Kick-off: benchtop vacuum drying oven

Pharmaceutical and materials laboratories need to dry heat-sensitive powders and parts at low pressure without cooking them. We will build a benchtop vacuum drying oven for use with the customer's own pump. Plan for 1,000 a year. It is a mid-priced instrument: cost matters, but after safety.

**Load.** At least 45 litres inside. Six trays of 340 × 320 × 40 mm, 4 kg each. The user must see them with the door shut.

**Drying.** Empty shelves must reach 90 °C within two hours, at any pressure down to 0.2 mbar. With a pump of 5 to 10 m³/h, the dry, empty oven must reach 0.2 mbar within 40 minutes. Chamber pressure must be readable with the pump shut off, and air must be let back in gently.

**Safety.** The chamber must bear full vacuum with a factor of 1.5 on yield. Heating must cut off even if the temperature control fails.

**Connections.** The pump hose needs a male SAE J514 37° flare, 1/4 in, 7/16-20 UNF, at the rear. Power is 120 V from a NEMA 5-15 socket. The pump shares the circuit, so draw at most 8 A.

**Bench.** At most 900 mm wide, 650 deep and 620 high with the door shut, not counting cord and hose. At most 90 kg.

**Handling.** The door closes with one hand and no more than 80 N, and swings at least 180° out of the way.

**Environment.** Indoor laboratory. The inside meets water and solvent vapour and is wiped with alcohol.

**Our shop.** We are a sheet-metal and welding shop. Our tube bender makes only one radius in a workpiece. Wiring is done by hand, and must take no more than an hour an oven.

**Design reasoning**

**What the vacuum asks of the box**

Two demands pull against each other. The chamber must resist 0.1 N/mm² on every face, and heat must reach the trays with almost no air to carry it. I settle the chamber's shape with both in mind.

A cylinder resists vacuum best. Six trays 340 mm wide, stacked at a tight 43 mm, fit a bore of √(340² + 258²) = 427 mm. But flat heaters and shelf racks cannot lie against a curved wall, and that contact is my heat path. I choose a box, 419 × 349 × 361 mm inside with 25 mm corner radii. Less the corners, that is 52.6 litres.

Flat walls need help. They must hold at 150 °C, where the heaters' cut-outs open. Stainless 304 then yields at about 150 MPa, so the walls may see 150 / 1.5 = 100 MPa. A plain 3 mm back, clamped at its edges, would see about 0.38 × 0.1 × 349² / 3² = 514 MPa. Plain plate would have to be nearly 7 mm thick, which makes the shell about 38 kg. Instead I use 4 mm stainless 304 (about 22 kg) with ten ribs of 30 × 40 × 3 channel (9 kg). Two ribs stand on each wall, 80 mm either side of its middle. The widest bay is then 130 mm between rib faces, and bends at 0.1 × 130² / (2 × 4²) = 53 MPa. A back rib carries a strip about 152 mm wide: 0.1 × 152 × 349² / 8 = 231 N·m, or 110 MPa in the channel alone. But the channel is welded to the back, and together with a 60 mm width of that sheet it sees only 43 MPa. The back ribs lap the ends of those on roof and floor and are welded to them, so they close into frames.

The rear seam sets the thickness of the sheet. At 3 mm I estimate 135 MPa there, which is 1.5 on the cold yield of 205 MPa but only 1.1 at 150 °C. The bay beside the seam accounts for 0.1 × 115² / (2 × 3²) = 73 MPa of it. This part falls with the square of the thickness, to 41 MPa at 4 mm. The other 62 MPa I take to fall only in proportion, to 47 MPa. The seam then sees about 88 MPa.

The walls are two identical U-shaped halves, cut by laser and rolled at the corners. Their seams lie in roof and floor, so the side walls stay whole. An 8 mm flange round the mouth takes the front fixings and the seal.

**Heat without air**

Heated shelves would be the direct answer, but six of them need live leads in solvent vapour and sealed feedthroughs. I heat the walls from outside with bought mica plates. Extruded aluminium racks lie flat on the side walls and pass heat to 3 mm aluminium shelves. Only the side walls touch the racks, so they get 320 W each, and roof and floor 80 W each. The total is 800 W, or 6.7 A.

Heating about 35 kg of chamber steel by 95 K takes 1.7 MJ, and 11 kg of aluminium by 70 K another 0.7 MJ. At 800 W that is about 50 minutes before losses, so power is not the limit. Contact between shelf and runner is.

The racks have twelve runners at 27.5 mm, so the six shelves sit at 55 mm and can be moved. Each runner laps the shelf by 8.5 mm, and a lip 1.5 mm above it keeps a drawn shelf level.

A Pt100 on the left wall feeds the controller, which pulses a solid-state relay. Each heater also has its own 150 °C cut-out in series, which stays open until the mains is switched off. A stuck relay therefore cannot run the heat away. Glass wool 50 mm thick wraps the chamber, and 2 mm laminate pads separate it from the cabinet at all six fixings.

**A window that finds its own seat**

The user must see the trays, so the pane itself closes the chamber. Inside the gasket's lip the air pushes with 0.1 × 439 × 369 = 16 kN. Polycarbonate 12.7 mm thick would bow by some 20 mm. Tempered glass of that thickness sees about 0.376 × 0.1 × 369² / 12.7² = 32 MPa, against a strength near 120 MPa.

Fixing the glass rigidly in the door would make the seal depend on hinge and sheet-metal tolerances. I let it float on four springs, held by corner clips that slide on shoulder screws. Latched, the glass bends the silicone gasket's lip by 2.2 mm. Vacuum then draws it onto the gasket's solid body. I estimate 3 mm of travel, and the clips allow 4 mm. The load goes into the chamber flange and never through hinges or latch. A 3 mm polycarbonate guard stands between the user and the glass.

The latch is a cam lever on a spindle with a cross pin as its hook. Lifting the lever releases 6 mm of draw, and a quarter turn frees the hook from its keeper. The lever's tip moves about 165 mm for those 6 mm, a mean advantage of 27. Pressed home, the cam passes centre and a second pin drops into a notch, so the folded handle cannot turn.

**Pipes and controls**

A control bay under the door would add 137 mm and bring the oven to about 690 mm, over the height limit. I put the controls in a 137 mm column at the left.

The pump line is 3/8 in tube with a 7.7 mm bore. A 1/4 in tube with a 4.6 mm bore would pass about an eighth as much in viscous flow. The hose's flare standard forces a 4.4 mm throat at the port, so I keep that throat only 16 mm long. The gauge has its own stub on the chamber and reads with the pump valve shut. A five-turn needle valve lets air in below the lowest shelf, away from the powder. Each tube is bent at one radius, with straight ends for its nuts.

**Making it at 1,000 a year**

The cabinet is 1.2 mm steel, cut by laser, folded and powder coated, which needs no dies of its own. Rails and ribs are sawn channel. Pins, stubs and port are turned. Handle, knobs, bezel and fascia are injection moulded, because their hollow shapes would take too much handwork; they need draft and even walls. Gasket and feet are pressed in rubber moulds. Valves, gauge, heaters, relay, supply and switches are bought.

The looms are cut and crimped at the bench, then fixed in the open chassis, on the chamber and in the door. The door's lighting lead crosses the hinge in soft bellows and parts at a plug, so the door comes off.

Assembly runs outward. The chamber is welded and leak-tested, then gets its heaters, cut-outs, loom and insulation. Base, rails, front frame and partition form a welded chassis, which takes feet and electrics. The chamber goes in from behind and is screwed down. Column, tubes and rear cover follow, then racks, gasket and shelves. The door is hung and the keeper adjusted. The wrapper goes on last, over a tested oven.

**Check against the brief**

The model doesn't yet have the changes called for below: its racks have no springs, and its gauge is still the dial.

- Volume: met, 52.6 litres.
- Trays: met. There is 375 mm between runner tips, a 358 mm deep shelf, and 46 mm over the top shelf, the tightest. A 4 kg load stresses a shelf to about 4 MPa.
- View of the load: met, through a 411 × 338 mm window.
- 90 °C in two hours: missed at the lowest pressure. I estimate 95 °C in about 70 minutes at 10 mbar, but only 85 °C after four hours at full vacuum. Before release, springs in the racks must press the shelves onto their runners; their force has to be worked out and the warm-up test passed at 0.2 mbar, and the shelves will slide harder. Without springs the user must warm the load with some gas in the chamber. The sensor reads the wall, so the display also needs calibrating to the shelves.
- 0.2 mbar in 40 minutes: to be tested; I estimate about 25.
- Pressure reading: met with the pump shut off for coarse vacuum, missed near 0.2 mbar. The dial's marks are 0.5 inHg (17 mbar) apart. It cannot confirm 0.2 mbar. A capacitance gauge on the same stub could, but is dear: the buyer must decide on it before release.
- Gentle venting: met, by the needle valve.
- Factor of 1.5: met by estimate, even at 150 °C. The rear seam is the weakest place, with 150 / 88 = 1.7. Strain gauges on the first chamber must confirm it.
- Independent heat cut-off: met, one on each heater.
- Pump and mains connections: met, by a male 37° flare with 7/16-20 UNF at the rear and a NEMA 5-15P plug.
- Current: met, 7 A with the electronics.
- Size: met. It is about 780 mm wide from vent knob to bellows, 583 deep from handle to cord gland, and 552 high at the hinge pin.
- Mass: estimated at 85 kg; to be weighed.
- Closing force, with one hand: to be tested.
- Door swing: met, 237°. The door has no separate stop and ends against the hinge plates. The bellows stand 58 mm outside the cabinet, bend tightly and need a cycle test.
- Vapour and wiping: to be tested. The chamber has round corners and the racks come out. Silicone swells in some solvents, so the gasket needs a compatibility test.
- One radius a tube: met, 15 mm in the 1/4 in tubes and 20 mm in the 3/8 in ones.
- Wiring: estimated at 45 minutes; to be timed.
- Cost: not costed.

design.py (build123d, millimetres) builds the pieces and their assembly, and ends with product, the parts list, where each made piece names the folder of its shop programs. Its other words: bodies: what moves as one, the first standing still; joins: how the copies of a body hold; joints: a tree, each at 0 in the pose drawn; stops: copies that meet at the end of a range; followers: pushed along until they touch; springs: their two ends; order: each copy with the way it comes from, and how far; show: about six seconds of the product at work; in_place: wound, tied or threaded where it sits; carries: the load of its use; yearly: how many are made in a year; spec: the ratings, loads, sizes and flows of such a product; turn: leaves its place by turning; harnesses: wires and cables with their ends, holds and runs, cut to length. Part 1 of 3:

FILE: design.py
"""Benchtop vacuum drying oven, 53 L, 120 V, 800 W."""
from collections import namedtuple

from build123d import *


# Cabinet
WIDTH, HEIGHT, FOOT_H = 711, 511, 30
FRAME_Y, REAR_Y = 62, 520  # front frame and rear cover, behind the door's face
T, LAP = 1.2, 16  # sheet and flanges
COLUMN_W, PARTITION_X = 137, 135
CX, CZ = 425.5, FOOT_H + HEIGHT / 2  # middle of door and chamber
FOOT_D, FOOT_INSET = 25, 46  # 90 Shore A
FOOT_WEB, FOOT_WASHER_D, FOOT_WASHER_T = 12, 15, 1.2
CHANNEL_T = 3  # rails and stiffeners
RAIL_W, RAIL_H, RAIL_L, RAIL_YS, RAIL_HOLE_D = 40, 20, 702, (99, 475), 6
PILOT, CLEAR, CLEAR_M5 = 3.2, 4.8, 5.5

# Chamber
ROOM_W, ROOM_H, ROOM_D, ROOM_R, WALL = 419, 349, 361, 25, 4  # depth and wall
MOUTH_Y = 54
SHELL_W, SHELL_H, BACK_Y = ROOM_W + 2 * WALL, ROOM_H + 2 * WALL, MOUTH_Y + ROOM_D + WALL
PAD_W, PAD_T = 20, 2  # thermal breaks
FLANGE_W, FLANGE_H, FLANGE_T, FLANGE_Y = 483, 425, 8, FRAME_Y + T + PAD_T
FLANGE_HOLES = [(x, y) for x in (-150, 150) for y in (-204, 204)]
FLANGE_GAP, FLANGE_LAND = 1, 30  # the seam closes the gap; a land at the springy middle of each wall keeps it even
RIB_W, RIB_H, RIB_XS, RIB_Y = 30, 40, (-80, 80), FLANGE_Y + FLANGE_T
RIB_L, BACK_RIB_L = BACK_Y - RIB_Y, SHELL_H + 2 * RIB_H  # the back's ribs lap the ends of those on roof and floor
LEG_W, LEG_H, LEG_T, LEG_FOOT, LEG_HEEL = 24, 120, 3, 23, 15
STUBS = {"pump": (-150, 112), "gauge": (-150, 159), "vent": (150, -162)}  # the vent blows under the lowest shelf
HEATER_W, HEATER_L, HEATER_T, HEATER_Y = 120, 300, 4, 245
HEATER_HOLES = [(x, y) for x in (-40, 40) for y in (-100, 100)]
BOSS_Y, BOSS_H = 15, 5  # weld nuts for cut-out and sensor, which stand through the middle of a heater
WOOL = 50
WOOL_W, WOOL_H, WOOL_R = SHELL_W + 2 * WOOL, SHELL_H + 2 * WOOL, ROOM_R + WALL + WOOL
SHELF_W, SHELF_D, SHELF_T, SHELF_PITCH, SHELVES = 392, 358, 3, 55, 6
RACK_L, RACK_T, RACK_Y, POST_HOLE_D = 350, 3, 238, 7.5
RUNNER_H, RUNNER_PITCH = 22, SHELF_PITCH / 2
GUIDE_H, GUIDE_GAP, GUIDE_LIP = (ROOM_W - SHELF_W) / 2 - 1.5, 4.5, 6  # a guide's lip keeps a drawn shelf level
RACK_H = (2 * SHELVES - 1) * RUNNER_PITCH + RACK_T
POST_HOLES = [(x, k * RUNNER_PITCH + (GUIDE_GAP + RACK_T) / 2) for x in (-166, 166) for k in (-5, -1, 4)]  # between the runners

# Door
DOOR_W, DOOR_H, DOOR_D = 571, 510, 28  # depth
WINDOW_W, WINDOW_H, WINDOW_R, REVEAL = 411, 338, 17, 3
GUARD_W, GUARD_H, GUARD_T, GUARD_R = 445, 372, 3, 10
LINER_Y = DOOR_D + T
PANE_W, PANE_H, PANE_T, PANE_CORNER, PANE_Y = 463, 393, 12.7, 24, 46.5
CLIP_W, CLIP_T, CLIP_LAP, CLIP_EAR, CLIP_STUD, CLIP_HOLE = 34, 1.5, 10, 16, 13, 9.5  # the pad is as thick as the clip
CLIP_BED = 3.5  # the clips are bonded in a jig that has the studs' places; this bed takes up 2 mm either way in the glass's size
SHOULDER_D, SHOULDER_L, NUT_PILOT = 8, 25, 0.5
PANE_FLOAT = DOOR_D + NUT_PILOT + SHOULDER_L - PANE_Y - 2 * CLIP_T
PANE_SPRING = dict(wire=1.2, outer=13, fitted_length=PANE_Y + CLIP_T - LINER_Y)
LIP = FLANGE_Y - MOUTH_Y
# Gasket section, 60 Shore A, outward from the chamber's wall and forward from the flange.
# Latched, the glass bends the lip 2.2 mm; full vacuum draws it 3 mm further, within its float
GASKET = [(WALL - 0.2, 0), (12, 0), (12, 16), (4.5, 16), (10.8, 19.5), (9.8, 20.9), (-0.5, 16), (-2, 14), (-2, 6),
          (0.2, 6), (0.2, LIP), (WALL - 0.2, LIP)]
STRIP_L = 290
HINGE_X, HINGE_Y, HINGE_BORE, WASHER_T, HINGE_PAD_T = 698, 14, 10, 2, 6
HINGE_W, HINGE_T, HINGE_L, HINGE_LEG, HINGE_SPAN, HINGE_SLOT_Z = 55, 4, 60, 44, 31, 30
DOOR_SWING = 236.8  # until the door's face meets the legs of the hinge plates

# Lift-and-turn latch
LATCH_X, LATCH_Z = 171, 282
SEAT_T, CAM_SHUT, CAM_OPEN, CAM_R = 3, 21, 15, 13  # the cam draws 6 mm and passes centre
PIVOT_Y = -SEAT_T - CAM_SHUT
HANDLE_FACE = [(10.7, 16), (13.5, -9), (13.5, -13), (12, -85), (8.3, -106)]  # half widths down the handle
HANDLE_HOLLOW = [(7.35, 16), (7.35, -3), (9.7, -13), (9, -85), (6, -102)]
HANDLE_FRONT = [(14.7, 10.5), (-13, 14), (-85, 14), (-104.8, 5)]  # heights along the handle
HANDLE_CEILING = [(17, 5), (9.5, 5), (-13, 11), (-84.5, 11), (-104, 2)]
HANDLE_BACK = [(-105, -2), (-85, 3), (-30, 0), (-13, -CAM_SHUT), (CAM_OPEN - CAM_R, -CAM_SHUT)]
SLEEVE_BORE, SLEEVE_FLATS, SLEEVE_L, SLEEVE_D, COLLAR_D = 10, 16, 26, 18, 19
LUG_H, NOTCH_W, NOTCH_H = 5.5, 4.1, 11
HEAD_FLATS, PIN_D, STOP_D = 13, 5, 4
STOP_Z, CIRCLIP_Z, HOOK_Z = -41.5, -71, PIVOT_Y - FRAME_Y - PIN_D / 2 - 0.1  # along the spindle
LATCH_SPRING = dict(wire=1, outer=14, fitted_length=PIVOT_Y - CIRCLIP_Z - LINER_Y)
KEEPER_T, KEEPER_HOLES = 3, [(0, -25), (0, 25)]

# Controls
GAUGE_Z, GAUGE_D, GAUGE_STUDS, CLAMP_H = 444.5, 63, [(0, -20), (0, 20)], 30
KNOB_X, KNOB_Z, KNOB_D, GRIP_W, GRIP_H = 84.5, 132.5, 53, 13, 13
BEZEL_D, CUP_D, CUP_DEPTH, PLASTIC = 76, 68, 16, 2
VENT_Y, VENT_Z, VENT_D, VENT_H = 40, 472.5, 22.5, 11.5
Stem = namedtuple("Stem", "d flats top grip screw")  # top and set screw are heights over the panel
STEM, NEEDLE = Stem(8, 5, 7, 10, 4.5), Stem(6, 4, 9, 5.5, 6.2)  # of the vacuum valve and the vent
NECK_D, VENT_NECK_D, VENT_NECK_FLATS, VENT_NUT_H = 12, 10, 9, 2.5
SET_HOLE, SET_BOSS, SET_NUT = 3.1, 9, 6.7  # the knobs' set screws, from below
FASCIA_W, FASCIA_H, FASCIA_Z, FASCIA_TOP, FASCIA_FLOOR, FASCIA_UNDER = 99, 152, 290, 7.5, 6.5, 4
FASCIA_HOLES = [(x, y) for x in (-35, 35) for y in (-70.5, 70.5)]
OVERLAY_W, OVERLAY_H, OVERLAY_Y, OVERLAY_T = 81, 74, 31, 0.5
DISPLAYS = [((0, 53), 50.3, 19), ((6, 33), 40.2, 12.8)]
LAMPS = [(-8 + 11.2 * k, 18.3) for k in range(4)]
KEYS = [((-29.5, 6), 14)] + [((-9.4 + 17.7 * k, 6), 11) for k in range(3)]
ROCKERS, ROCKER_HOLE = [(24, -22.5), (24, -54)], (28, 22)
BOARD_W, BOARD_H, BOARD_T, BOARD_Y, BOARD_TOP = 80, 74, 1.6, 27.5, -2
BOARD_HOLES = [(x, BOARD_Y + y) for x in (-35.5, 35.5) for y in (-32.5, 32.5)]
BOARD_PLUGS = {"supply": (34, 46), "relay": (34, 33), "sensor": (-34, 46)}

# Plumbing: 3/8 in tube with 9/16-20 compression ends to the pump, 1/4 in with 7/16-20 to gauge and vent
Fitting = namedtuple("Fitting", "tube bend thread socket depth bore body nut")  # body and nut are across flats
SMALL, LARGE = Fitting(6.35, 15, 11.11, 6.45, 8, 5, 12, 14.3), Fitting(9.53, 20, 14.29, 9.65, 10, 7.5, 16, 17.5)
UNF, UNF_PITCH, NPT, NPT_PITCH, NPT_GRIP = SMALL.thread, 1.27, 13.72, 1.411, 10  # 7/16-20 UNF and 1/4 NPT
TUBE_WALL, RUN_Y, STRAIGHT = 0.9, 510, 25  # each tube ends straight, so that its nut can come off the thread
CONE_RISE, CONE_L = 1.75, 2.4  # the ferrule's 20 degree seat
STUB_L, PORT_L, PORT_AF, PORT_BORE, PORT_THROAT = 56, 22, 19, 4.4, 6
VALVE_L, VALVE_AXIS, VALVE_END = 30, 15, 30
VENT_AXIS, VENT_SEAT, VENT_END, VENT_INLET, VENT_BORE, VENT_TURNS = 27, 32, 22, 45, 4.4, 5
GAUGE_BACK, GAUGE_END, ADAPTER_L = 26, 53, 32
PORT_Z = KNOB_Z - VALVE_END + LARGE.depth - STRAIGHT - LARGE.bend

# What carries and takes the wiring
GROMMET_HOLE, GROMMET_BORE = 22, 17  # passes the sensor in a box spanner
CONDUIT_BORE, CONDUIT_D = 14, 19.2
ELBOW_HOLE, ELBOW_D, ELBOW_R, ELBOW_SOCKET = 20, 24, 13.5, 10
MOUNT_H, MOUNT_HOLE, TIE_PITCH = 5, 4.8, 145
LEAD_D, LOOM_D, LOOM_BAND, LOOM_REACH = 5, 8, 1.2, 11  # P-clips for one heater's leads and for the whole loom
PILLAR_D, PILLAR_H, PILLAR_FLOOR = 10, 16, 3  # they carry the clips outside the blanket
FRAME_OPENING, TRIM_Z, TRIM_L = COLUMN_W - 2 * LAP - 2, 300, 250
LUG_T, TAB_L, CUT_OUT_H, EARTH_TAB_H, SENSOR_H = 0.8, 8, 12, 12, 15
TERMINAL_X, TERMINAL_Y, TERMINAL_Z = 12, 130, HEATER_T + 8  # a heater's two M4 posts, on ceramic bushes
LEAD_H = 18  # of the heaters' leads over the wall

# Turned outlines, as (diameter, z)
PORT = [(12.3, -PORT_L), (LARGE.thread, -21), (LARGE.thread, -2), (12.4, -2), (12.4, 0), (22, 0), (22, 7), (18.5, 8), (9.2, 8),
        (9.2, 10), (UNF, 10), (UNF, 16.5), (9.1, 17.5), (9.1, 19.2), (4.9, PORT_L)]  # SAE J514 1/4 in, 37 degree flare
PIN_SHANK = [(6.4, -12), (8, -11.2), (8, -2), (6.2, -2), (6.2, 0), (9.85, 0)]  # the hinge pins go in with thread locker
UPPER_PIN, UPPER_PIN_AF = [*PIN_SHANK, (9.85, 8), (17, 8), (17, 12), (13.5, 13)], 14
LOWER_NECK = 12
LOWER_PIN = [*PIN_SHANK, (9.85, LOWER_NECK), (6.2, LOWER_NECK), (6.2, 14), (8, 14), (8, 20.2), (6.4, 21)]
SLEEVE = [(15, -SLEEVE_L), (15.6, -25.7), (15.6, -12.2), (SLEEVE_D, -11), (SLEEVE_D, -3.5), (15.8, -3.5), (15.8, -1),
          (COLLAR_D, -1), (COLLAR_D, 0), (24, 0), (24, 2.7), (23.4, SEAT_T)]
SPINDLE = [(8, -96), (9.9, -95), (9.9, CIRCLIP_Z - 1.05), (8, CIRCLIP_Z - 1.05), (8, CIRCLIP_Z), (9.9, CIRCLIP_Z),
           (9.9, -5.5), (18, -5.5), (18, 5.5), (15, 7)]

CUT = Mode.SUBTRACT
ABOVE, BELOW = (Align.CENTER, Align.CENTER, Align.MIN), (Align.CENTER, Align.CENTER, Align.MAX)
FLIP = Rot(180, 0, 0)
FRONT, RIGHT, REAR, LEFT = (Rot(0, 0, a) * Rot(90, 0, 0) for a in (0, 90, 180, 270))  # a piece's z looks that way, its y up


def centred(y):
    """Facing the user, on the axis of door and chamber."""
    return Pos(CX, y, CZ) * FRONT


def bay(y, z, turn=0):
    """On the partition, in the control bay; x points forward, or up when turned by 90."""
    return Pos(PARTITION_X, y, z) * LEFT * Rot(0, 0, turn)


def in_door(x, z, turn=0):
    return Pos(x, DOOR_D, z) * FRONT * Rot(0, 0, turn)


def spots(at, points, z=0):
    return [at * Pos(x, y, z) for x, y in points]


def fitting(name):
    """The size of a tube, or of the fitting at its end."""
    return SMALL if name in ("gauge", "dial", "vent", "vent valve") else LARGE


# Where the pieces sit
BASE_AT = Pos(WIDTH / 2, (FRAME_Y + REAR_Y) / 2, FOOT_H) * FLIP
FRAME_AT, COVER_AT = Pos(WIDTH / 2, FRAME_Y, CZ) * FRONT, Pos(WIDTH / 2, REAR_Y, CZ) * REAR
WRAPPER_AT, COLUMN_AT = Pos(WIDTH / 2, FRAME_Y, FOOT_H) * FRONT, Pos(COLUMN_W / 2, 0, CZ) * FRONT
PARTITION_L, PARTITION_H = 410, 470
PARTITION_AT = Pos(PARTITION_X, FRAME_Y + T + PARTITION_L / 2, FOOT_H + T + RAIL_H + PARTITION_H / 2) * LEFT
RAILS_AT = [Pos(WIDTH / 2, y, FOOT_H + T) for y in RAIL_YS]
FEET_AT = [Pos(x, y - 10, 0) for y in RAIL_YS for x in (FOOT_INSET, WIDTH - FOOT_INSET)]
WALLS_AT = [centred(0) * Rot(0, 0, a) * Pos(0, size / 2) * Rot(-90, 0, 0) for a, size in zip((0, 90, 180, 270), (SHELL_H, SHELL_W) * 2)]
BACK_AT = Pos(CX, BACK_Y, CZ) * REAR
RIBS_AT = [at * Pos(x, 0, RIB_H) * Rot(180, 0, 90) for at in [wall * Pos(0, RIB_Y + RIB_L / 2) for wall in WALLS_AT] + [BACK_AT] for x in RIB_XS]
LEGS_AT = [Pos(CX + x, BACK_Y + RIB_H + LEG_HEEL, FOOT_H + T + CHANNEL_T + PAD_T) * FLIP for x in RIB_XS]
STUBS_AT = {name: Pos(CX + x, BACK_Y, CZ + z) * REAR for name, (x, z) in STUBS.items()}
HEATERS_AT = [wall * Pos(0, HEATER_Y) for wall in WALLS_AT]
RACKS_AT = [Pos(CX + s * ROOM_W / 2, RACK_Y, CZ) * way for s, way in ((-1, RIGHT), (1, LEFT))]
SHELVES_AT = [Pos(CX, MOUTH_Y + ROOM_D / 2, CZ + (k - (SHELVES - 1) / 2) * SHELF_PITCH - (RUNNER_PITCH - RACK_T) / 2) for k in range(SHELVES)]
CLIPS_AT = [Pos(CX, PANE_Y, CZ) * REAR * Pos(sx * (PANE_W - PANE_CORNER) / 2, sy * (PANE_H - PANE_CORNER) / 2) * Rot(0, 0, a)
            for sx, sy, a in ((1, 1, 45), (-1, 1, 135), (-1, -1, 225), (1, -1, 315))]
PANE_STUDS_AT = [at * Pos(CLIP_STUD, 0, DOOR_D - PANE_Y) for at in CLIPS_AT]
STRIPS_AT = [Pos(CX + s * (WINDOW_W / 2 + REVEAL), 18, CZ) * way for s, way in ((-1, RIGHT), (1, LEFT))]
PINS_AT = [Pos(HINGE_X, HINGE_Y, CZ) * Rot(0, a, 0) * Pos(0, 0, DOOR_H / 2 - T) for a in (180, 0)]  # lower, upper
HINGES_AT = [Pos(HINGE_X - HINGE_SPAN / 2, HINGE_Y, CZ) * Rot(0, a, 0) * Pos(0, 0, DOOR_H / 2 + WASHER_T + HINGE_T + play)
             for a, play in ((180, 0), (0, 0.3))]
SLEEVE_AT, PIVOT_AT, KEEPER_AT = (Pos(LATCH_X, y, LATCH_Z) * FRONT for y in (0, PIVOT_Y, FRAME_Y))
GAUGE_AT, FASCIA_AT = (Pos(COLUMN_W / 2, 0, z) * FRONT for z in (GAUGE_Z, FASCIA_Z))
KNOB_AT, VENT_AT = Pos(KNOB_X, 0, KNOB_Z) * FRONT, Pos(0, VENT_Y, VENT_Z) * LEFT
VALVE_AT, VENT_VALVE_AT = KNOB_AT * Pos(0, 0, -CUP_DEPTH - T), VENT_AT * Pos(0, 0, -T) * Rot(0, 0, 90)
ADAPTER_AT = GAUGE_AT * Pos(0, 0, NPT_GRIP - GAUGE_END) * FLIP
KEYS_AT, ROCKERS_AT = spots(FASCIA_AT, [at for at, _ in KEYS], BOARD_TOP), spots(FASCIA_AT, ROCKERS, FASCIA_FLOOR)
PORT_AT, GLAND_AT, BREAKER_AT = (Pos(x, REAR_Y, z) * REAR for x, z in ((KNOB_X, PORT_Z), (45, 240), (45, 330)))
PLUG_AT = Pos(160, 720, 13) * LEFT
MAINS_Z, SIGNAL_Z, LOOM_Z, FEED_Y, LAMP_Z = 230, 380, 322, 105, 85  # the looms' ways: mains below, 12 V and sensor above and ahead
RELAY_AT, SUPPLY_AT, BLOCK_AT, GROMMET_AT = bay(300, SIGNAL_Z), bay(170, 310, 90), bay(385, LOOM_Z - 6, 90), bay(HEATER_Y - BOSS_Y, CZ)
ELBOWS_AT = [Pos(680, FRAME_Y, 158) * FRONT * Rot(0, 0, -80), Pos(620, LINER_Y, 47) * REAR * Rot(0, 0, 180)]
TRIM_AT = Pos((COLUMN_W + FRAME_OPENING) / 2, FRAME_Y, TRIM_Z)
# Tie mounts, pushed into the partition or stuck on, and the heater loom's clips; the wires run along x
MOUNTS_AT = {
    "m0": bay(420, 222, -30), "m1": bay(335, 280, -90), "m2": bay(295, MAINS_Z), "m3": bay(225, MAINS_Z), "m4": bay(155, MAINS_Z), "h4": bay(452, LOOM_Z),
    "c1": bay(205, SIGNAL_Z), "c2": bay(130, SIGNAL_Z), "c3": bay(FEED_Y, 315, -90), "c4": bay(FEED_Y, 255, -90), "c5": bay(FEED_Y, 195, -90),
    "c6": bay(FEED_Y, 75, -90), "s1": bay(HEATER_Y - BOSS_Y, 350, 90), "s2": bay(190, SIGNAL_Z + 25), "s3": bay(FEED_Y, SIGNAL_Z + 25)}
PADS_AT = {  # in the front rail, on the frame, in the column and in the door
    **{f"r{k + 1}": Pos(165 + k * TIE_PITCH, FEED_Y, FOOT_H + T + CHANNEL_T) for k in range(4)},
    "f1": Pos(696, FRAME_Y + T, 125) * REAR * Rot(0, 0, 90),
    "s4": Pos(COLUMN_W / 2, T, 388) * REAR,
    "d1": in_door(620, 75, 90), **{f"d{k + 2}": in_door(535 - k * TIE_PITCH, LAMP_Z, 180) for k in range(3)},
    "d5": in_door(CX - 230, 125, 120), "d6": in_door(CX + 230, 125, 60)}
PILLARS_AT = [Pos(CX - x, BACK_Y + RIB_H, LOOM_Z - LOOM_REACH) * REAR for x in RIB_XS]
LOOM_CLIPS_AT = [at * Pos(0, 0, PILLAR_H) for at in PILLARS_AT] + [Pos(PARTITION_X + 9, FRAME_Y + T + PARTITION_L, LOOM_Z - LOOM_REACH) * REAR]
# Earth studs, one to a lug, which points along x: the partition takes the cord's earth and passes it on to each panel
EARTHS = {
    "chamber": ("Chamber leg-1", Pos(CX + RIB_XS[0], BACK_Y + RIB_H + LEG_T, 100) * REAR * Rot(0, 0, 90)),
    "column": ("Column-1", Pos(108, T, 190) * REAR * Rot(0, 0, 90)),
    "door": ("Door liner-1", in_door(585, 55, 75)),
    "cover": ("Rear cover-1", Pos(45, REAR_Y - T, 400) * FRONT),
    **{f"pe {name}": ("Partition-1", bay(*place)) for name, place in dict(
        cord=(455, 230, 90), chamber=(450, 395, -90), column=(85, 165, 90), door=(135, 135, -90), cover=(425, 420, 180), wrapper=(440, 495, -90),
        supply=(275, 170, 90)).items()}}
EARTHS_AT = [at for _, at in EARTHS.values()]
EARTH_TAB_AT = Pos(85, 485, FOOT_H + HEIGHT - T) * FLIP  # the wrapper's earth lead is pushed on, so that it lifts off
# Each heated wall has its cut-out at its hottest place; the sensor reads the left wall, behind the rack
BOSSES_AT = [at * Pos(0, BOSS_Y) for at in HEATERS_AT] + [HEATERS_AT[1] * Pos(0, -BOSS_Y)]
STUD_COLLAR = 0.8

# Bought modules on the partition, with the size and places of their terminal screws
Module = namedtuple("Module", "length width height screw terminals")
WAYS, WAY_PITCH, LINKED = 12, 12, [(2, 5), (6, 8), (9, 12)]  # way 1 is the cord's neutral; bars link switched neutral, switched live and heat
RELAY = Module(38, 45, 23, 4, {"1": (-14, -14), "2": (-14, 14), "3": (14, 14), "4": (14, -14)})
SUPPLY = Module(62, 51, 28, 3, {**{name: (-25, 9.5 * (k - 1)) for k, name in enumerate(("L", "N", "PE"))},
                                **{name: (25, 9.5 * (k - 1.5)) for k, name in enumerate(("V1", "V2", "COM1", "COM2"))}})
BLOCK = Module(WAYS * WAY_PITCH + 2, 30, 10, 4,
               {f"{row}{k}": (WAY_PITCH * (k - (WAYS + 1) / 2), y) for k in range(1, WAYS + 1) for row, y in (("A", -8), ("B", 8))})
ROCKER_TABS, TAB_PAIR = [(x, y) for y in (-5, 5) for x in (-9, 0)], [(-4, 0), (4, 0)]
ROCKER_BACK, BREAKER_BACK = 27, 39  # to the tips of their tabs

# Screws and studs
WRAPPER_SCREWS, COVER_SCREWS = ([Pos(x, y, z) * way for x, way in ((0, LEFT), (WIDTH, RIGHT)) for y, z in places] for places in (
    [(FRAME_Y + 10, CZ - 60), (FRAME_Y + 10, CZ + 225), (160, FOOT_H + 10), (400, FOOT_H + 10)],
    [(REAR_Y - 10, CZ + z) for z in (-225, 0, 225)]))
COVER_SCREWS += [Pos(WIDTH / 2 + x, REAR_Y - 10, FOOT_H) * FLIP for x in (-300, 0, 300)]
COLUMN_SCREWS = [Pos(x, FRAME_Y + T, CZ + z) * REAR for x in (10, COLUMN_W - 10) for z in (-215, 215)]
LINER_SCREWS = [Pos(CX + s * (DOOR_W / 2 - 10), LINER_Y, CZ + z) * REAR for s in (-1, 1) for z in (-200, 0, 200)]
MODULE_SCREWS = [at * Pos(s * (size.length / 2 + 5), 0, 3) for at, size in ((RELAY_AT, RELAY), (SUPPLY_AT, SUPPLY), (BLOCK_AT, BLOCK)) for s in (-1, 1)]
FOOT_SCREWS = [at * Pos(0, 0, FOOT_H - FOOT_WEB - FOOT_WASHER_T) * FLIP for at in FEET_AT]
LEG_SCREWS = [at * Pos(0, 0, PAD_T + CHANNEL_T + T) for at in LEGS_AT]
BASE_NUTS = [at * Pos(0, 0, FOOT_H + T + CHANNEL_T) for at in FEET_AT] + [at * Pos(0, 0, -LEG_T) * FLIP for at in LEGS_AT]
FLANGE_SCREWS, KEEPER_SCREWS = spots(centred(FRAME_Y), FLANGE_HOLES), spots(KEEPER_AT, KEEPER_HOLES, KEEPER_T)
HINGE_FACES = [at * Pos(0, FRAME_Y - HINGE_Y, -HINGE_SLOT_Z) * FRONT for at in HINGES_AT]
HINGE_HOLES = [(-HINGE_SPAN / 2, 0), (HINGE_SPAN / 2, 0)]
HINGE_SCREWS = [place for at in HINGE_FACES for place in spots(at, HINGE_HOLES, HINGE_T)]
SET_SCREWS = [at * Pos(0, 0, stem.screw) * FRONT for at, stem in ((KNOB_AT, STEM), (VENT_AT, NEEDLE))]
HEATER_STUDS = [place for at in HEATERS_AT for place in spots(at, HEATER_HOLES)]
POSTS_AT = [place for at in RACKS_AT for place in spots(at, POST_HOLES)]

# Mouths of the compression fittings, and the corners of the tubes between them
MOUTHS = {
    **{name: at * Pos(0, 0, STUB_L) for name, at in STUBS_AT.items()},
    "valve in": VALVE_AT * Pos(0, VALVE_END, -VALVE_AXIS) * Rot(-90, 0, 0),
    "valve out": VALVE_AT * Pos(0, -VALVE_END, -VALVE_AXIS) * Rot(90, 0, 0),
    "vent valve": VENT_VALVE_AT * Pos(0, VENT_END, -VENT_AXIS) * Rot(-90, 0, 0),
    "dial": ADAPTER_AT * Pos(0, 0, ADAPTER_L),
    "port": PORT_AT * Pos(0, 0, -PORT_L) * FLIP,
}
ENDS = {name: (at * Pos(0, 0, -fitting(name).depth)).position for name, at in MOUTHS.items()}
BEHIND = {name: Vector(end.X, RUN_Y, end.Z) for name, end in ENDS.items()}
RISER = Vector(0, 0, STRAIGHT + LARGE.bend)
ROUTES = {
    "vacuum": [ENDS["valve in"], ENDS["valve in"] + RISER, BEHIND["valve in"] + RISER, BEHIND["pump"], ENDS["pump"]],
    "port": [ENDS["valve out"], Vector(KNOB_X, ENDS["valve out"].Y, PORT_Z), ENDS["port"]],
    "gauge": [ENDS["dial"], BEHIND["dial"], BEHIND["gauge"], ENDS["gauge"]],
    "vent": [ENDS["vent valve"], BEHIND["vent valve"], Vector(ENDS["vent"].X, RUN_Y, VENT_Z), BEHIND["vent"], ENDS["vent"]],
}


# Features that several pieces share

def pierce(at, places, d):
    """Holes through the sheet that sits at 'at', where the fasteners pass."""
    with Locations([at.inverse() * place for place in places]):
        Cylinder(d / 2, 24, mode=CUT)


def flange(length, height, t=T, ears=0):
    """A square bend of radius t and its flange: the outside corner lies along y, the sheet runs to -x, the flange to -z."""
    with BuildPart() as p:
        with BuildSketch(Plane.XZ), Locations((-2 * t, -2 * t)):
            Circle(2 * t)
            Circle(t, mode=CUT)
            Rectangle(2 * t, 2 * t, align=Align.MIN, mode=Mode.INTERSECT)
        extrude(amount=length / 2, both=True)
        with Locations((-t / 2, 0, -2 * t)):
            Box(t, length + 2 * ears, height - 2 * t, align=BELOW)
    return p.part


def pan(w, h, depth, boxed=False):
    """A panel with four flanges; boxed, it has shut corners and a return along each side."""
    with BuildPart() as p:
        Box(w - 4 * T, h - 4 * T, T, align=BELOW)
        with PolarLocations(h / 2, 2, 90):
            add(flange(w - 4 * T, depth, ears=2 * T * boxed))
        with PolarLocations(w / 2, 2):
            add(flange(h - 4 * T, depth - 2 * T * boxed, ears=(T - 0.5) * boxed))
            if boxed:
                add(Pos(0, 0, -depth) * Rot(0, 90, 0) * flange(h - 4 * T, LAP))
    return p.part


def band(w, h, r, t, length, half=False):
    """A wall t thick inside a round-cornered outline, running to -z; or its upper half."""
    with BuildPart() as p:
        with BuildSketch():
            RectangleRounded(w, h, r)
            RectangleRounded(w - 2 * t, h - 2 * t, r - t, mode=CUT)
            if half:
                split(bisect_by=Plane.ZX)
        extrude(amount=length, dir=(0, 0, -1))
    return p.part


def plate(w, h, t, r, holes=(), d=0):
    with BuildPart() as p:
        with BuildSketch():
            RectangleRounded(w, h, r)
            if holes:
                with Locations(*holes):
                    Circle(d / 2, mode=CUT)
        extrude(amount=t)
    return p.part


def channel(w, h, length):
    with BuildPart() as p:
        Box(length, w, h, align=ABOVE)
        with Locations((0, 0, CHANNEL_T)):
            Box(length, w - 2 * CHANNEL_T, h, align=ABOVE, mode=CUT)
    return p.part


def turned(outline, bore=0, flats=0):
    """An outline of (diameter, z) revolved about z, with a bore, from round or hexagon bar."""
    with BuildPart() as p:
        with BuildSketch(Plane.XZ):
            Polygon((bore / 2, outline[0][1]), *[(d / 2, z) for d, z in outline], (bore / 2, outline[-1][1]), align=None)
        revolve(axis=Axis.Z)
        if flats:
            with BuildSketch():
                RegularPolygon(flats / 2, 6, major_radius=False)
            extrude(amount=100, both=True, mode=Mode.INTERSECT)
    return p.part


def tube_socket(mouth, size):
    d = size.socket
    with Locations(mouth):
        add(turned([(d, -size.depth), (d, -CONE_L), (d + CONE_RISE, 0), (d, CONE_L), (d, size.depth)]), mode=CUT)


def stub_outline(size):
    """Spigot, hexagon for a second spanner, relief and thread."""
    spigot, corners, root = size.body - 2, round(1.2 * size.body), size.thread - 1.9
    return [(spigot, -WALL), (spigot, 0), (corners, 0), (corners, 43), (root, 43), (root, 45), (size.thread, 45), (size.thread, STUB_L - 1),
            (size.thread - 2, STUB_L)]


def controller_openings():
    with BuildSketch() as s:
        for at, w, h in DISPLAYS:
            with Locations(at):
                RectangleRounded(w + 0.8, h + 0.8, 0.5)
        for at, d in KEYS + [(at, 3) for at in LAMPS]:
            with Locations(at):
                Circle(d / 2 + 0.3)
    return s.sketch


def handle_block(face, side):
    """What lies within a drafted face outline and a side outline."""
    with BuildPart() as p:
        with BuildSketch(Plane.XY.offset(-CAM_SHUT)):
            Polygon(*face[::-1], *[(-x, y) for x, y in face], align=None)
        extrude(amount=40, taper=1)
        extrude(Plane.YZ * side, amount=20, both=True, mode=Mode.INTERSECT)
    return p.part


def handle_side(points):
    """The handle's back edge and cam, closed through the given points."""
    with BuildSketch() as s:
        with BuildLine():
            edge = Polyline((CAM_OPEN, CAM_R - CAM_SHUT), *points, *HANDLE_BACK)
            RadiusArc(edge @ 0, edge @ 1, CAM_R)
        make_face()
    return s.sketch


def handle_hollow():
    with BuildSketch() as side:
        Polygon(*HANDLE_CEILING, (HANDLE_CEILING[-1][0], -25), (HANDLE_CEILING[0][0], -25), align=None)
    return handle_block(HANDLE_HOLLOW, side.sketch)


def round_floor(p, z):
    """Rounds the inside corner about a moulding's floor."""
    fillet(p.faces().filter_by(Plane.XY).filter_by_position(Axis.Z, z - 0.01, z + 0.01)[0].outer_wire().edges(), 0.8)


def flatted(d, flats):
    with BuildSketch() as s:
        Circle(d / 2)
        Rectangle(2 * d, flats, mode=Mode.INTERSECT)
    return s.sketch


def knob_hub(stem, top, drilled):
    """A hub whose socket drives the flats of the valve's stem, with a pocket for the set screw's nut."""
    mouth, boss = Pos(0, 0, stem.top - stem.grip), max(1, stem.top - stem.grip)
    extrude(mouth * flatted(11, 8), amount=top - mouth.position.Z, taper=-1)
    for w, h, edge, taper, mode in ((10, SET_BOSS, SET_BOSS, -1, Mode.ADD), (5.8, 2.7, SET_NUT + 0.05, 0.55, CUT)):
        with BuildSketch(Plane.XY.offset(boss), mode=Mode.PRIVATE) as s, Locations((0, h / 2 - edge)):
            RectangleRounded(w, h, 0.2)
        extrude(s.sketch, amount=top - boss, taper=taper, mode=mode)
    extrude(mouth * flatted(stem.d + 0.3, stem.flats + 0.3), amount=stem.grip, taper=0.55, mode=CUT)
    if drilled:
        add(Pos(0, 0, stem.screw) * FRONT * make_rod(SET_HOLE, KNOB_D), mode=CUT)


def stem_flats(stem, top):
    with Locations((0, 0, top)), GridLocations(1, stem.flats + 4, 1, 2):
        Box(stem.d, 4, stem.grip + 0.5, align=BELOW, mode=CUT)


# Cabinet

def make_base():
    with BuildPart() as p:
        Box(WIDTH - 6 * T, REAR_Y - FRAME_Y, T, align=BELOW)
        with PolarLocations(WIDTH / 2 - T, 2):
            add(flange(REAR_Y - FRAME_Y - 2 * LAP - 2, LAP))
        pierce(BASE_AT, WRAPPER_SCREWS, PILOT)
        pierce(BASE_AT, COVER_SCREWS, CLEAR)
        pierce(BASE_AT, BASE_NUTS, RAIL_HOLE_D + 0.5)
    return p.part


RAIL_HOLES = [(RAILS_AT[1].inverse() * place).position for place in FOOT_SCREWS[2:] + LEG_SCREWS]


def make_base_rail():
    with BuildPart() as p:
        add(channel(RAIL_W, RAIL_H, RAIL_L))
        with Locations(RAIL_HOLES):
            Hole(RAIL_HOLE_D / 2)
    return p.part


def make_front_frame():
    with BuildPart() as p:
        add(pan(WIDTH - 2 * T, HEIGHT - 2 * T, LAP))
        with BuildSketch():
            with Locations((CX - WIDTH / 2, 0)):
                RectangleRounded(ROOM_W + 28, ROOM_H + 28, ROOM_R + 14)
            with Locations(((COLUMN_W - WIDTH) / 2, 0)):
                RectangleRounded(FRAME_OPENING, HEIGHT - 50, 8)
        extrude(amount=-T, mode=CUT)
        pierce(FRAME_AT, WRAPPER_SCREWS, PILOT)
        pierce(FRAME_AT, COLUMN_SCREWS, CLEAR)
        pierce(FRAME_AT, FLANGE_SCREWS + HINGE_SCREWS + KEEPER_SCREWS, 6.4)
        pierce(FRAME_AT, [KEEPER_AT], 32)
        pierce(FRAME_AT, ELBOWS_AT[:1], ELBOW_HOLE)
    return p.part


def make_partition():
    with BuildPart() as p:
        add(pan(PARTITION_L, PARTITION_H, LAP))
        pierce(PARTITION_AT, MODULE_SCREWS + LOOM_CLIPS_AT[2:], PILOT)
        pierce(PARTITION_AT, MOUNTS_AT.values(), MOUNT_HOLE)
        pierce(PARTITION_AT, [GROMMET_AT], GROMMET_HOLE)
    return p.part


def make_wrapper():
    with BuildPart() as p:
        add(band(WIDTH, 2 * HEIGHT, 2 * T, T, REAR_Y - FRAME_Y, half=True))
        pierce(WRAPPER_AT, WRAPPER_SCREWS + COVER_SCREWS, CLEAR)
    return p.part


def make_rear_cover():
    with BuildPart() as p:
        add(pan(WIDTH - 2 * T, HEIGHT - 2 * T, LAP))
        with BuildSketch(), Locations([((WIDTH - COLUMN_W) / 2, y) for y in (-140, 180)]), GridLocations(1, 12, 1, 6):
            SlotOverall(80, 4)  # vents of the control bay
        extrude(amount=-T, mode=CUT)
        pierce(COVER_AT, COVER_SCREWS, PILOT)
        for at, d in ((PORT_AT, LARGE.thread + 0.4), (GLAND_AT, 16.3), (BREAKER_AT, 12.3)):
            pierce(COVER_AT, [at], d)
    return p.part


def make_column():
    with BuildPart() as p:
        add(pan(COLUMN_W, HEIGHT, FRAME_Y, boxed=True))
        with BuildSketch(), Locations((0, FASCIA_Z - CZ)):
            RectangleRounded(86, 132, 2)
        extrude(amount=-T, mode=CUT)
        extrude(COLUMN_AT.inverse() * VENT_VALVE_AT * flatted(VENT_NECK_D + 0.4, VENT_NECK_FLATS + 0.4), amount=T, mode=CUT)
        pierce(COLUMN_AT, COLUMN_SCREWS, PILOT)
        pierce(COLUMN_AT, spots(FASCIA_AT, FASCIA_HOLES), 2.7)
        for at, d in ((GAUGE_AT, GAUGE_D + 0.5), (KNOB_AT, CUP_D + 0.5)):
            pierce(COLUMN_AT, [at], d)
    return p.part


def make_foot():
    with BuildPart() as p:
        add(turned([(FOOT_D - 1, 0), (FOOT_D, FOOT_H)], 5.3))
        fillet(p.faces().sort_by(Axis.Z)[0].outer_wire().edges(), 2)
        add(turned([(FOOT_WASHER_D + 1, 0), (FOOT_WASHER_D + 0.4, FOOT_H - FOOT_WEB)]), mode=CUT)
    return p.part


# Chamber

def make_chamber_half():
    """The seams lie in roof and floor, so that the side walls stay flat under racks and heaters."""
    return band(SHELL_H, SHELL_W, ROOM_R + WALL, WALL, ROOM_D, half=True)


def make_chamber_back():
    with BuildPart() as p:
        add(plate(SHELL_W, SHELL_H, WALL, ROOM_R + WALL))
        for name, at in STUBS.items():
            with Locations(at):
                Hole(stub_outline(fitting(name))[0][0] / 2 + 0.1)
    return p.part


def make_chamber_flange():
    with BuildPart() as p:
        add(plate(FLANGE_W, FLANGE_H, FLANGE_T, 20, FLANGE_HOLES, 5))
        with BuildSketch():
            RectangleRounded(SHELL_W + 2 * FLANGE_GAP, SHELL_H + 2 * FLANGE_GAP, ROOM_R + WALL + FLANGE_GAP)
            with PolarLocations(0, 2, angular_range=180):
                Rectangle(FLANGE_W, FLANGE_LAND, mode=CUT)
            RectangleRounded(SHELL_W + 0.3, SHELL_H + 0.3, ROOM_R + WALL)
        extrude(amount=FLANGE_T, mode=CUT)
    return p.part


def make_stiffener():
    return channel(RIB_W, RIB_H, RIB_L)


def make_back_stiffener():
    return channel(RIB_W, RIB_H, BACK_RIB_L)


def make_chamber_leg():
    with BuildPart() as p:
        add(Pos(0, LEG_HEEL) * Rot(0, 0, 90) * flange(LEG_W, LEG_H, LEG_T))
        with Locations((0, LEG_HEEL - LEG_FOOT / 2 - LEG_T)):
            Box(LEG_W, LEG_FOOT - 2 * LEG_T, LEG_T, align=BELOW)
        Hole(CLEAR_M5 / 2)
    return p.part


def make_insulating_pad():
    return plate(PAD_W, PAD_W, PAD_T, 2, [(0, 0)], CLEAR_M5)


def make_port_stub(size=SMALL):
    with BuildPart() as p:
        add(turned(stub_outline(size), size.bore, size.body))
        tube_socket((0, 0, STUB_L), size)
    return p.part


def make_pump_stub():
    return make_port_stub(LARGE)


def rack_section():
    """A web that lies on the heated wall, relieved at the chamber's corners, and twelve runners, each with its guide."""
    with BuildSketch() as s:
        Rectangle(RACK_H, RACK_T, align=(Align.CENTER, Align.MIN))
        with GridLocations(RUNNER_PITCH, 1, 2 * SHELVES, 1):
            Rectangle(RACK_T, RUNNER_H, align=(Align.CENTER, Align.MIN))
            with Locations((RACK_T / 2, GUIDE_H - RACK_T)):
                Rectangle(GUIDE_GAP + RACK_T, GUIDE_LIP + RACK_T, align=Align.MIN)
            with Locations((RACK_T / 2, GUIDE_H)):
                Rectangle(GUIDE_GAP, GUIDE_LIP, align=Align.MIN, mode=CUT)
        chamfer(s.vertices().group_by(Axis.Y)[0], 2)
    return s.sketch


def make_shelf_rack():
    with BuildPart() as p:
        with BuildSketch(Plane.YZ):
            add(rack_section())
        extrude(amount=RACK_L / 2, both=True)
        with Locations(POST_HOLES):
            Hole(POST_HOLE_D / 2)
    return p.part


def make_shelf():
    return plate(SHELF_W, SHELF_D, SHELF_T, 5)


def make_gasket():
    with BuildPart() as p:
        with BuildSketch(mode=Mode.PRIVATE) as mouth:
            RectangleRounded(ROOM_W, ROOM_H, ROOM_R)
        with BuildSketch(Plane.XZ), Locations((ROOM_W / 2, 0)):
            Polygon(*GASKET, align=None)
        sweep(path=mouth.wire())
    return p.part


# Door

def make_door_shell():
    with BuildPart() as p:
        add(pan(DOOR_W, DOOR_H, DOOR_D, boxed=True))
        with BuildSketch():
            with Locations((LATCH_X - CX, LATCH_Z - CZ)):
                Circle(COLLAR_D / 2 + 0.2)
                Rectangle(SLEEVE_FLATS + 0.4, 20, mode=Mode.INTERSECT)
            RectangleRounded(WINDOW_W, WINDOW_H, WINDOW_R)
        extrude(amount=-T, mode=CUT)
        pierce(centred(0), LINER_SCREWS, PILOT)
        pierce(centred(0), PINS_AT, 10.5)
    return p.part


def make_door_liner():
    with BuildPart() as p:
        add(plate(DOOR_W - 2 * T, DOOR_H, T, 2))
        add(plate(WINDOW_W + 2 * REVEAL, WINDOW_H + 2 * REVEAL, T, WINDOW_R + REVEAL), mode=CUT)
        for places, d in ((LINER_SCREWS, CLEAR), (PANE_STUDS_AT, SHOULDER_D + 0.3), (ELBOWS_AT[1:], ELBOW_HOLE), ([SLEEVE_AT * Pos(0, 0, -DOOR_D)], 11)):
            pierce(centred(LINER_Y), places, d)
    return p.part


def make_window_reveal():
    with BuildPart() as p:
        add(band(WINDOW_W + 2 * (REVEAL + T), WINDOW_H + 2 * (REVEAL + T), WINDOW_R + REVEAL + T, T, DOOR_D - T - GUARD_T))
        with Locations((0, WINDOW_H / 2)):
            Box(0.4, 20, 2 * DOOR_D, mode=CUT)  # seam
        pierce(centred(T + GUARD_T), [at * Pos(0, 10 - STRIP_L / 2) for at in STRIPS_AT], 8)  # the strips' leads
    return p.part


def make_guard_pane():
    return plate(GUARD_W, GUARD_H, GUARD_T, GUARD_R)


def make_pane_clip():
    """Two fingers fold round a corner of the glass; the ear between them rides on the stud."""
    t = CLIP_T
    finger, lap = (CLIP_W - CLIP_EAR) / 2 - t, CLIP_LAP + CLIP_BED - t
    with BuildPart() as p:
        with BuildSketch(Plane.XY.offset(t)):
            with Locations((CLIP_BED - t, 0)):
                Rectangle(lap, CLIP_W, align=(Align.MAX, Align.CENTER))
            Rectangle(CLIP_STUD, CLIP_EAR, align=(Align.MIN, Align.CENTER))
            with Locations((CLIP_STUD, 0)):
                Circle(CLIP_EAR / 2)
                Circle(CLIP_HOLE / 2, mode=CUT)
        extrude(amount=t)
        with GridLocations(1, CLIP_W - finger, 1, 2):
            add(Pos(CLIP_BED + t, 0, 2 * t) * flange(finger, PANE_T + 2 * t, t))
            add(Pos(CLIP_BED + t, 0, -PANE_T - 2 * t) * Rot(0, 90, 0) * flange(finger, lap + 2 * t, t))
    return p.part


def make_spring(wire, outer, fitted_length):
    """The room that the coil takes"""
    return turned([(outer, 0), (outer, fitted_length)], outer - 2 * wire)


def make_pane_spring():
    return make_spring(**PANE_SPRING)


def make_latch_spring():
    return make_spring(**LATCH_SPRING)


def make_hinge_plate():
    """Two pin holes let the same plate serve above and below."""
    heel = FRAME_Y - HINGE_Y
    with BuildPart() as p:
        with Locations((0, heel - HINGE_L / 2 - HINGE_T)):
            Box(HINGE_W, HINGE_L - 2 * HINGE_T, HINGE_T, align=BELOW)
        fillet(p.edges().filter_by(Axis.Z).group_by(Axis.Y)[0], 8)
        add(Pos(0, heel) * Rot(0, 0, 90) * flange(HINGE_W, HINGE_LEG, HINGE_T))
        with Locations(HINGE_HOLES):
            Hole(HINGE_BORE / 2)
        with BuildSketch(Plane.XZ.offset(-heel)), Locations((0, -HINGE_SLOT_Z)), Locations(HINGE_HOLES):
            SlotOverall(8, CLEAR_M5)
        extrude(amount=HINGE_T, mode=CUT)
    return p.part


def make_hinge_pad():
    """A tapped plate behind the frame"""
    return plate(48, 38, HINGE_PAD_T, 3, HINGE_HOLES, 5)


def make_upper_hinge_pin():
    return turned(UPPER_PIN, flats=UPPER_PIN_AF)


def make_lower_hinge_pin():
    return turned(LOWER_PIN)


# Latch

def make_handle(drilled=True):
    with BuildPart() as p:
        add(handle_block(HANDLE_FACE, handle_side(HANDLE_FRONT)))
        add(handle_hollow(), mode=CUT)
        with BuildSketch(Plane.XY.offset(4)):
            Rectangle(HEAD_FLATS + 0.3, 19)
        extrude(amount=12, taper=-1, mode=CUT)
        with BuildSketch(Plane.XY.offset(HANDLE_FRONT[2][1])), Locations((0, -76)):
            Rectangle(15, 13)  # plaque, round a raised arrow
            Polygon((-6, 0), (-3, -2.5), (-3, -1), (6, -1), (6, 1), (-3, 1), (-3, 2.5), align=None, mode=CUT)
        extrude(amount=-0.5, mode=CUT)
        if drilled:
            Cylinder(PIN_D / 2 + 0.05, 40, rotation=(0, 90, 0), mode=CUT)
    return p.part


def make_latch_spindle():
    with BuildPart() as p:
        add(turned(SPINDLE))
        Box(HEAD_FLATS, 20, 200, mode=Mode.INTERSECT)
        Cylinder(PIN_D / 2, 20, rotation=(0, 90, 0), mode=CUT)
        for z, d in ((STOP_Z, STOP_D), (HOOK_Z, PIN_D)):
            with Locations((0, 0, z)):
                Cylinder(d / 2, 20, rotation=(90, 0, 0), mode=CUT)
    return p.part


def make_latch_sleeve():
    """The flange is the cam's seat; the stop pin swings a quarter turn between the two lugs at the far end,
    and pressing the handle home draws it into the notch, which locks the turn."""
    with BuildPart() as p:
        add(turned(SLEEVE, SLEEVE_BORE))
        with GridLocations(SLEEVE_FLATS + 4, 1, 2, 1):
            Box(4, 20, SLEEVE_L, align=BELOW, mode=CUT)
        with BuildSketch(Plane.XY.offset(-SLEEVE_L)), PolarLocations(0, 2), Locations((-NOTCH_W / 2, -NOTCH_W / 2)):
            Rectangle(12, 12, align=Align.MIN)
        extrude(amount=LUG_H, mode=CUT)
        with Locations((0, 0, -SLEEVE_L)):
            Box(NOTCH_W, 20, NOTCH_H, align=ABOVE, mode=CUT)
    return p.part


def make_keeper():
    with BuildPart() as p:
        add(plate(44, 68, KEEPER_T, 5))
        with BuildSketch():
            SlotOverall(30, 12)
            with Locations(KEEPER_HOLES):
                SlotOverall(8, CLEAR_M5)
        extrude(amount=KEEPER_T, mode=CUT)
    return p.part

# Controls and plumbing

def make_fascia():
    with BuildPart() as p:
        with BuildSketch():
            RectangleRounded(FASCIA_W, FASCIA_H, 5)
        extrude(amount=FASCIA_TOP, taper=3)
        fillet(p.edges().group_by(Axis.Z)[-1], 2.5)
        with BuildSketch():
            RectangleRounded(FASCIA_W - 5, FASCIA_H - 5, 2.5)
        extrude(amount=FASCIA_UNDER, taper=3, mode=CUT)
        round_floor(p, FASCIA_UNDER)
        with BuildSketch(Plane.XY.offset(FASCIA_TOP)):
            RectangleRounded(FASCIA_W - 16, FASCIA_H - 14, 2)
        extrude(amount=FASCIA_FLOOR - FASCIA_TOP, taper=15, mode=CUT)
        for places, z, pilot, deep in ((FASCIA_HOLES, 0, 1.8, 5.8), (BOARD_HOLES, BOARD_TOP, 2.35, 7)):  # screw bosses
            with Locations(places):
                add(turned([(6.6, z), (7, FASCIA_UNDER)]))
                add(turned([(pilot, z), (pilot - 0.15, z + deep)]), mode=CUT)
        with BuildSketch(Plane.XY.offset(FASCIA_UNDER)):
            add(controller_openings())
            with Locations(ROCKERS):
                Rectangle(*ROCKER_HOLE)
        extrude(amount=FASCIA_FLOOR - FASCIA_UNDER, mode=CUT)
    return p.part


def make_overlay():
    with BuildPart() as p:
        with BuildSketch():
            with Locations((0, OVERLAY_Y)):
                RectangleRounded(OVERLAY_W, OVERLAY_H, 2)
            add(controller_openings(), mode=CUT)
        extrude(amount=OVERLAY_T)
    return p.part


def make_controller_board():
    with BuildPart() as p:
        with Locations((0, BOARD_Y)):
            Box(BOARD_W, BOARD_H, BOARD_T, align=ABOVE)
        with Locations(BOARD_HOLES):
            Hole(1.6)
    return p.part


def make_knob_bezel():
    with BuildPart() as p:
        add(turned([(CUP_D - 7, -CUP_DEPTH), (CUP_D, 0), (BEZEL_D, 0), (BEZEL_D - 0.3, 2.5)], NECK_D + 0.3))
        add(turned([(CUP_D - 10.5, PLASTIC - CUP_DEPTH), (CUP_D - 3, 2.5)]), mode=CUT)
        fillet(p.edges().group_by(Axis.Z)[-1], 1.5)
        round_floor(p, PLASTIC - CUP_DEPTH)
    return p.part


def make_valve_knob(drilled=True):
    """A skirted disc with a hollow bar grip."""
    rim, disc = 3 - CUP_DEPTH, -3
    with BuildPart() as p:
        add(turned([(KNOB_D, rim), (KNOB_D - 0.5, disc - 1), (KNOB_D - 2, disc)]))
        with BuildSketch(Plane.XY.offset(disc)):
            SlotOverall(KNOB_D - 3, GRIP_W, rotation=90)
        extrude(amount=GRIP_H, taper=2)
        fillet(p.edges().group_by(Axis.Z)[-1], 1.5)
        add(turned([(KNOB_D - 2 * PLASTIC, rim), (KNOB_D - 2 * PLASTIC - 0.5, disc - PLASTIC)]), mode=CUT)
        round_floor(p, disc - PLASTIC)
        with BuildSketch(Plane.XY.offset(disc - PLASTIC)):
            SlotOverall(KNOB_D - 3 - 2 * PLASTIC, GRIP_W - 2 * PLASTIC, rotation=90)
        extrude(amount=GRIP_H, taper=2, mode=CUT)
        knob_hub(STEM, disc + GRIP_H - PLASTIC, drilled)
        with Locations((0, 19, disc + GRIP_H + 2.5)):
            Sphere(3, mode=CUT)  # index dimple
    return p.part


def make_vent_knob(drilled=True):
    with BuildPart() as p:
        add(turned([(VENT_D, 1), (VENT_D - 0.6, VENT_H)]))
        fillet(p.edges().group_by(Axis.Z)[-1], 1.5)
        add(turned([(VENT_D - 5, 1), (VENT_D - 5.6, VENT_H - PLASTIC)]), mode=CUT)
        round_floor(p, VENT_H - PLASTIC)
        knob_hub(NEEDLE, VENT_H - PLASTIC, drilled)
        with PolarLocations(VENT_D / 2 + 0.9, 12, 15):
            add(turned([(2.8, 1), (3.4, VENT_H)]), mode=CUT)  # flutes
    return p.part


def make_valve_bracket():
    """A hat whose two tabs flank the valve's body and keep it from turning"""
    w, span, foot = VALVE_L + 0.6 - 2 * T, 76, 12
    with BuildPart() as p:
        Box(span - 4 * T, w, T, align=ABOVE)
        Hole(NECK_D / 2 + 0.3)
        with PolarLocations(w / 2 + 2 * T, 2, 90):
            add(Pos(0, 0, T) * flange(46, 7))
        with PolarLocations(span / 2, 2):
            add(FLIP * flange(w, CUP_DEPTH - 2 * T))
            add(Pos(-T, 0, CUP_DEPTH) * Rot(0, -90, 0) * flange(w, foot))
    return p.part


def make_gauge_clamp():
    with BuildPart() as p:
        add(Pos(0, 0, CLAMP_H) * Rot(0, 0, 90) * Rot(-90, 0, 0) * Pos(0, 0, 15) * band(GAUGE_D + 7, 2 * CLAMP_H, 4, 2, 30, half=True))
        Hole(10.5)
        with Locations(GAUGE_STUDS):
            Hole(2.25)
    return p.part


def make_pump_port():
    with BuildPart() as p:
        add(turned(PORT, PORT_BORE, PORT_AF))
        add(turned([(LARGE.bore, -PORT_L), (LARGE.bore, PORT_THROAT)]), mode=CUT)
        tube_socket((0, 0, -PORT_L), LARGE)
    return p.part


def make_tube(route):
    points, size = [point - ROUTES[route][0] for point in ROUTES[route]], fitting(route)
    with BuildPart() as p:
        with BuildLine():
            FilletPolyline(points, radius=size.bend)
        with BuildSketch(Plane((0, 0, 0), z_dir=points[1])):
            Circle(size.tube / 2)
            Circle(size.tube / 2 - TUBE_WALL, mode=CUT)
        sweep()
    return p.part


# Bought parts

def make_screw(d, length, head, high):
    return turned([(0.6 * d, -length), (d, 0.3 * d - length), (d, 0), (head, 0), (head, 0.3 * high), (0.5 * head, high)])


def make_nut(d, flats, high):
    return turned([(flats - 0.2, 0), (1.2 * flats, 0.07 * flats), (1.2 * flats, high - 0.07 * flats), (flats - 0.2, high)], d, flats)


def make_rod(d, length):
    return turned([(d, 0), (d, length)])


def make_grooved_pin(d, length):
    return turned([(d - 1, 0), (d, 0.5), (d, length / 3), (d + 0.08, length / 3), (d + 0.08, 2 * length / 3), (d, 2 * length / 3),
                   (d, length - 0.5), (d - 1, length)])


def make_flange_nut():
    with BuildPart() as p:
        add(make_nut(6, 10, 6))
        add(turned([(14.2, 0), (14.2, 1.1)], 6))
    return p.part


def make_weld_stud(d, length):
    return turned([(d + 1.5, 0), (d + 1.5, STUD_COLLAR), (d, STUD_COLLAR), (d, length)])


def make_dome_nut(d, flats, collar=0):
    with BuildPart() as p:
        Cylinder(0.475 * flats, 2 * d, align=ABOVE)
        fillet(p.edges().sort_by(Axis.Z)[-1], 0.45 * flats)
        add(make_nut(d, flats, 0.8 * d))
        if collar:
            Cylinder(collar / 2, 1, align=ABOVE)
        Cylinder(d / 2, 1.2 * d, align=ABOVE, mode=CUT)
    return p.part


def make_tube_nut(size):
    with BuildPart() as p:
        add(Pos(0, 0, -size.depth) * make_nut(size.tube, size.nut, size.depth + 4.7))
        Cylinder(size.thread / 2, size.depth, align=BELOW, mode=CUT)
    return p.part


def make_insulation_jacket():
    """Wound on the walls from the flange back; the pockets are where ribs, heaters, leads, latch and screws press into it"""
    with BuildPart() as p:
        add(band(WOOL_W, WOOL_H, WOOL_R, WOOL, RIB_L))
        with Locations([centred(RIB_Y).inverse() * at for at in HEATERS_AT]):
            with Locations([(x, 0) for x in RIB_XS]):
                Box(RIB_W, 2 * RIB_L, RIB_H, align=ABOVE, mode=CUT)
            Box(HEATER_W, HEATER_L, HEATER_T, align=ABOVE, mode=CUT)
            with Locations(HEATER_HOLES):
                Box(16, 16, 13, align=ABOVE, mode=CUT)
            Box(40, RIB_L, 30, align=(Align.CENTER, Align.MIN, Align.MIN), mode=CUT)
        for at, d, depth in ((BOSSES_AT[-1], 16, WOOL), (KEEPER_AT * FLIP, 32, 20), (ELBOWS_AT[0] * Pos(10, 0) * FLIP, 44, 22),
                             *[(at * FLIP, 6, 13) for at in FLANGE_SCREWS]):
            add(centred(RIB_Y).inverse() * at * make_rod(d, depth), mode=CUT)
    return p.part
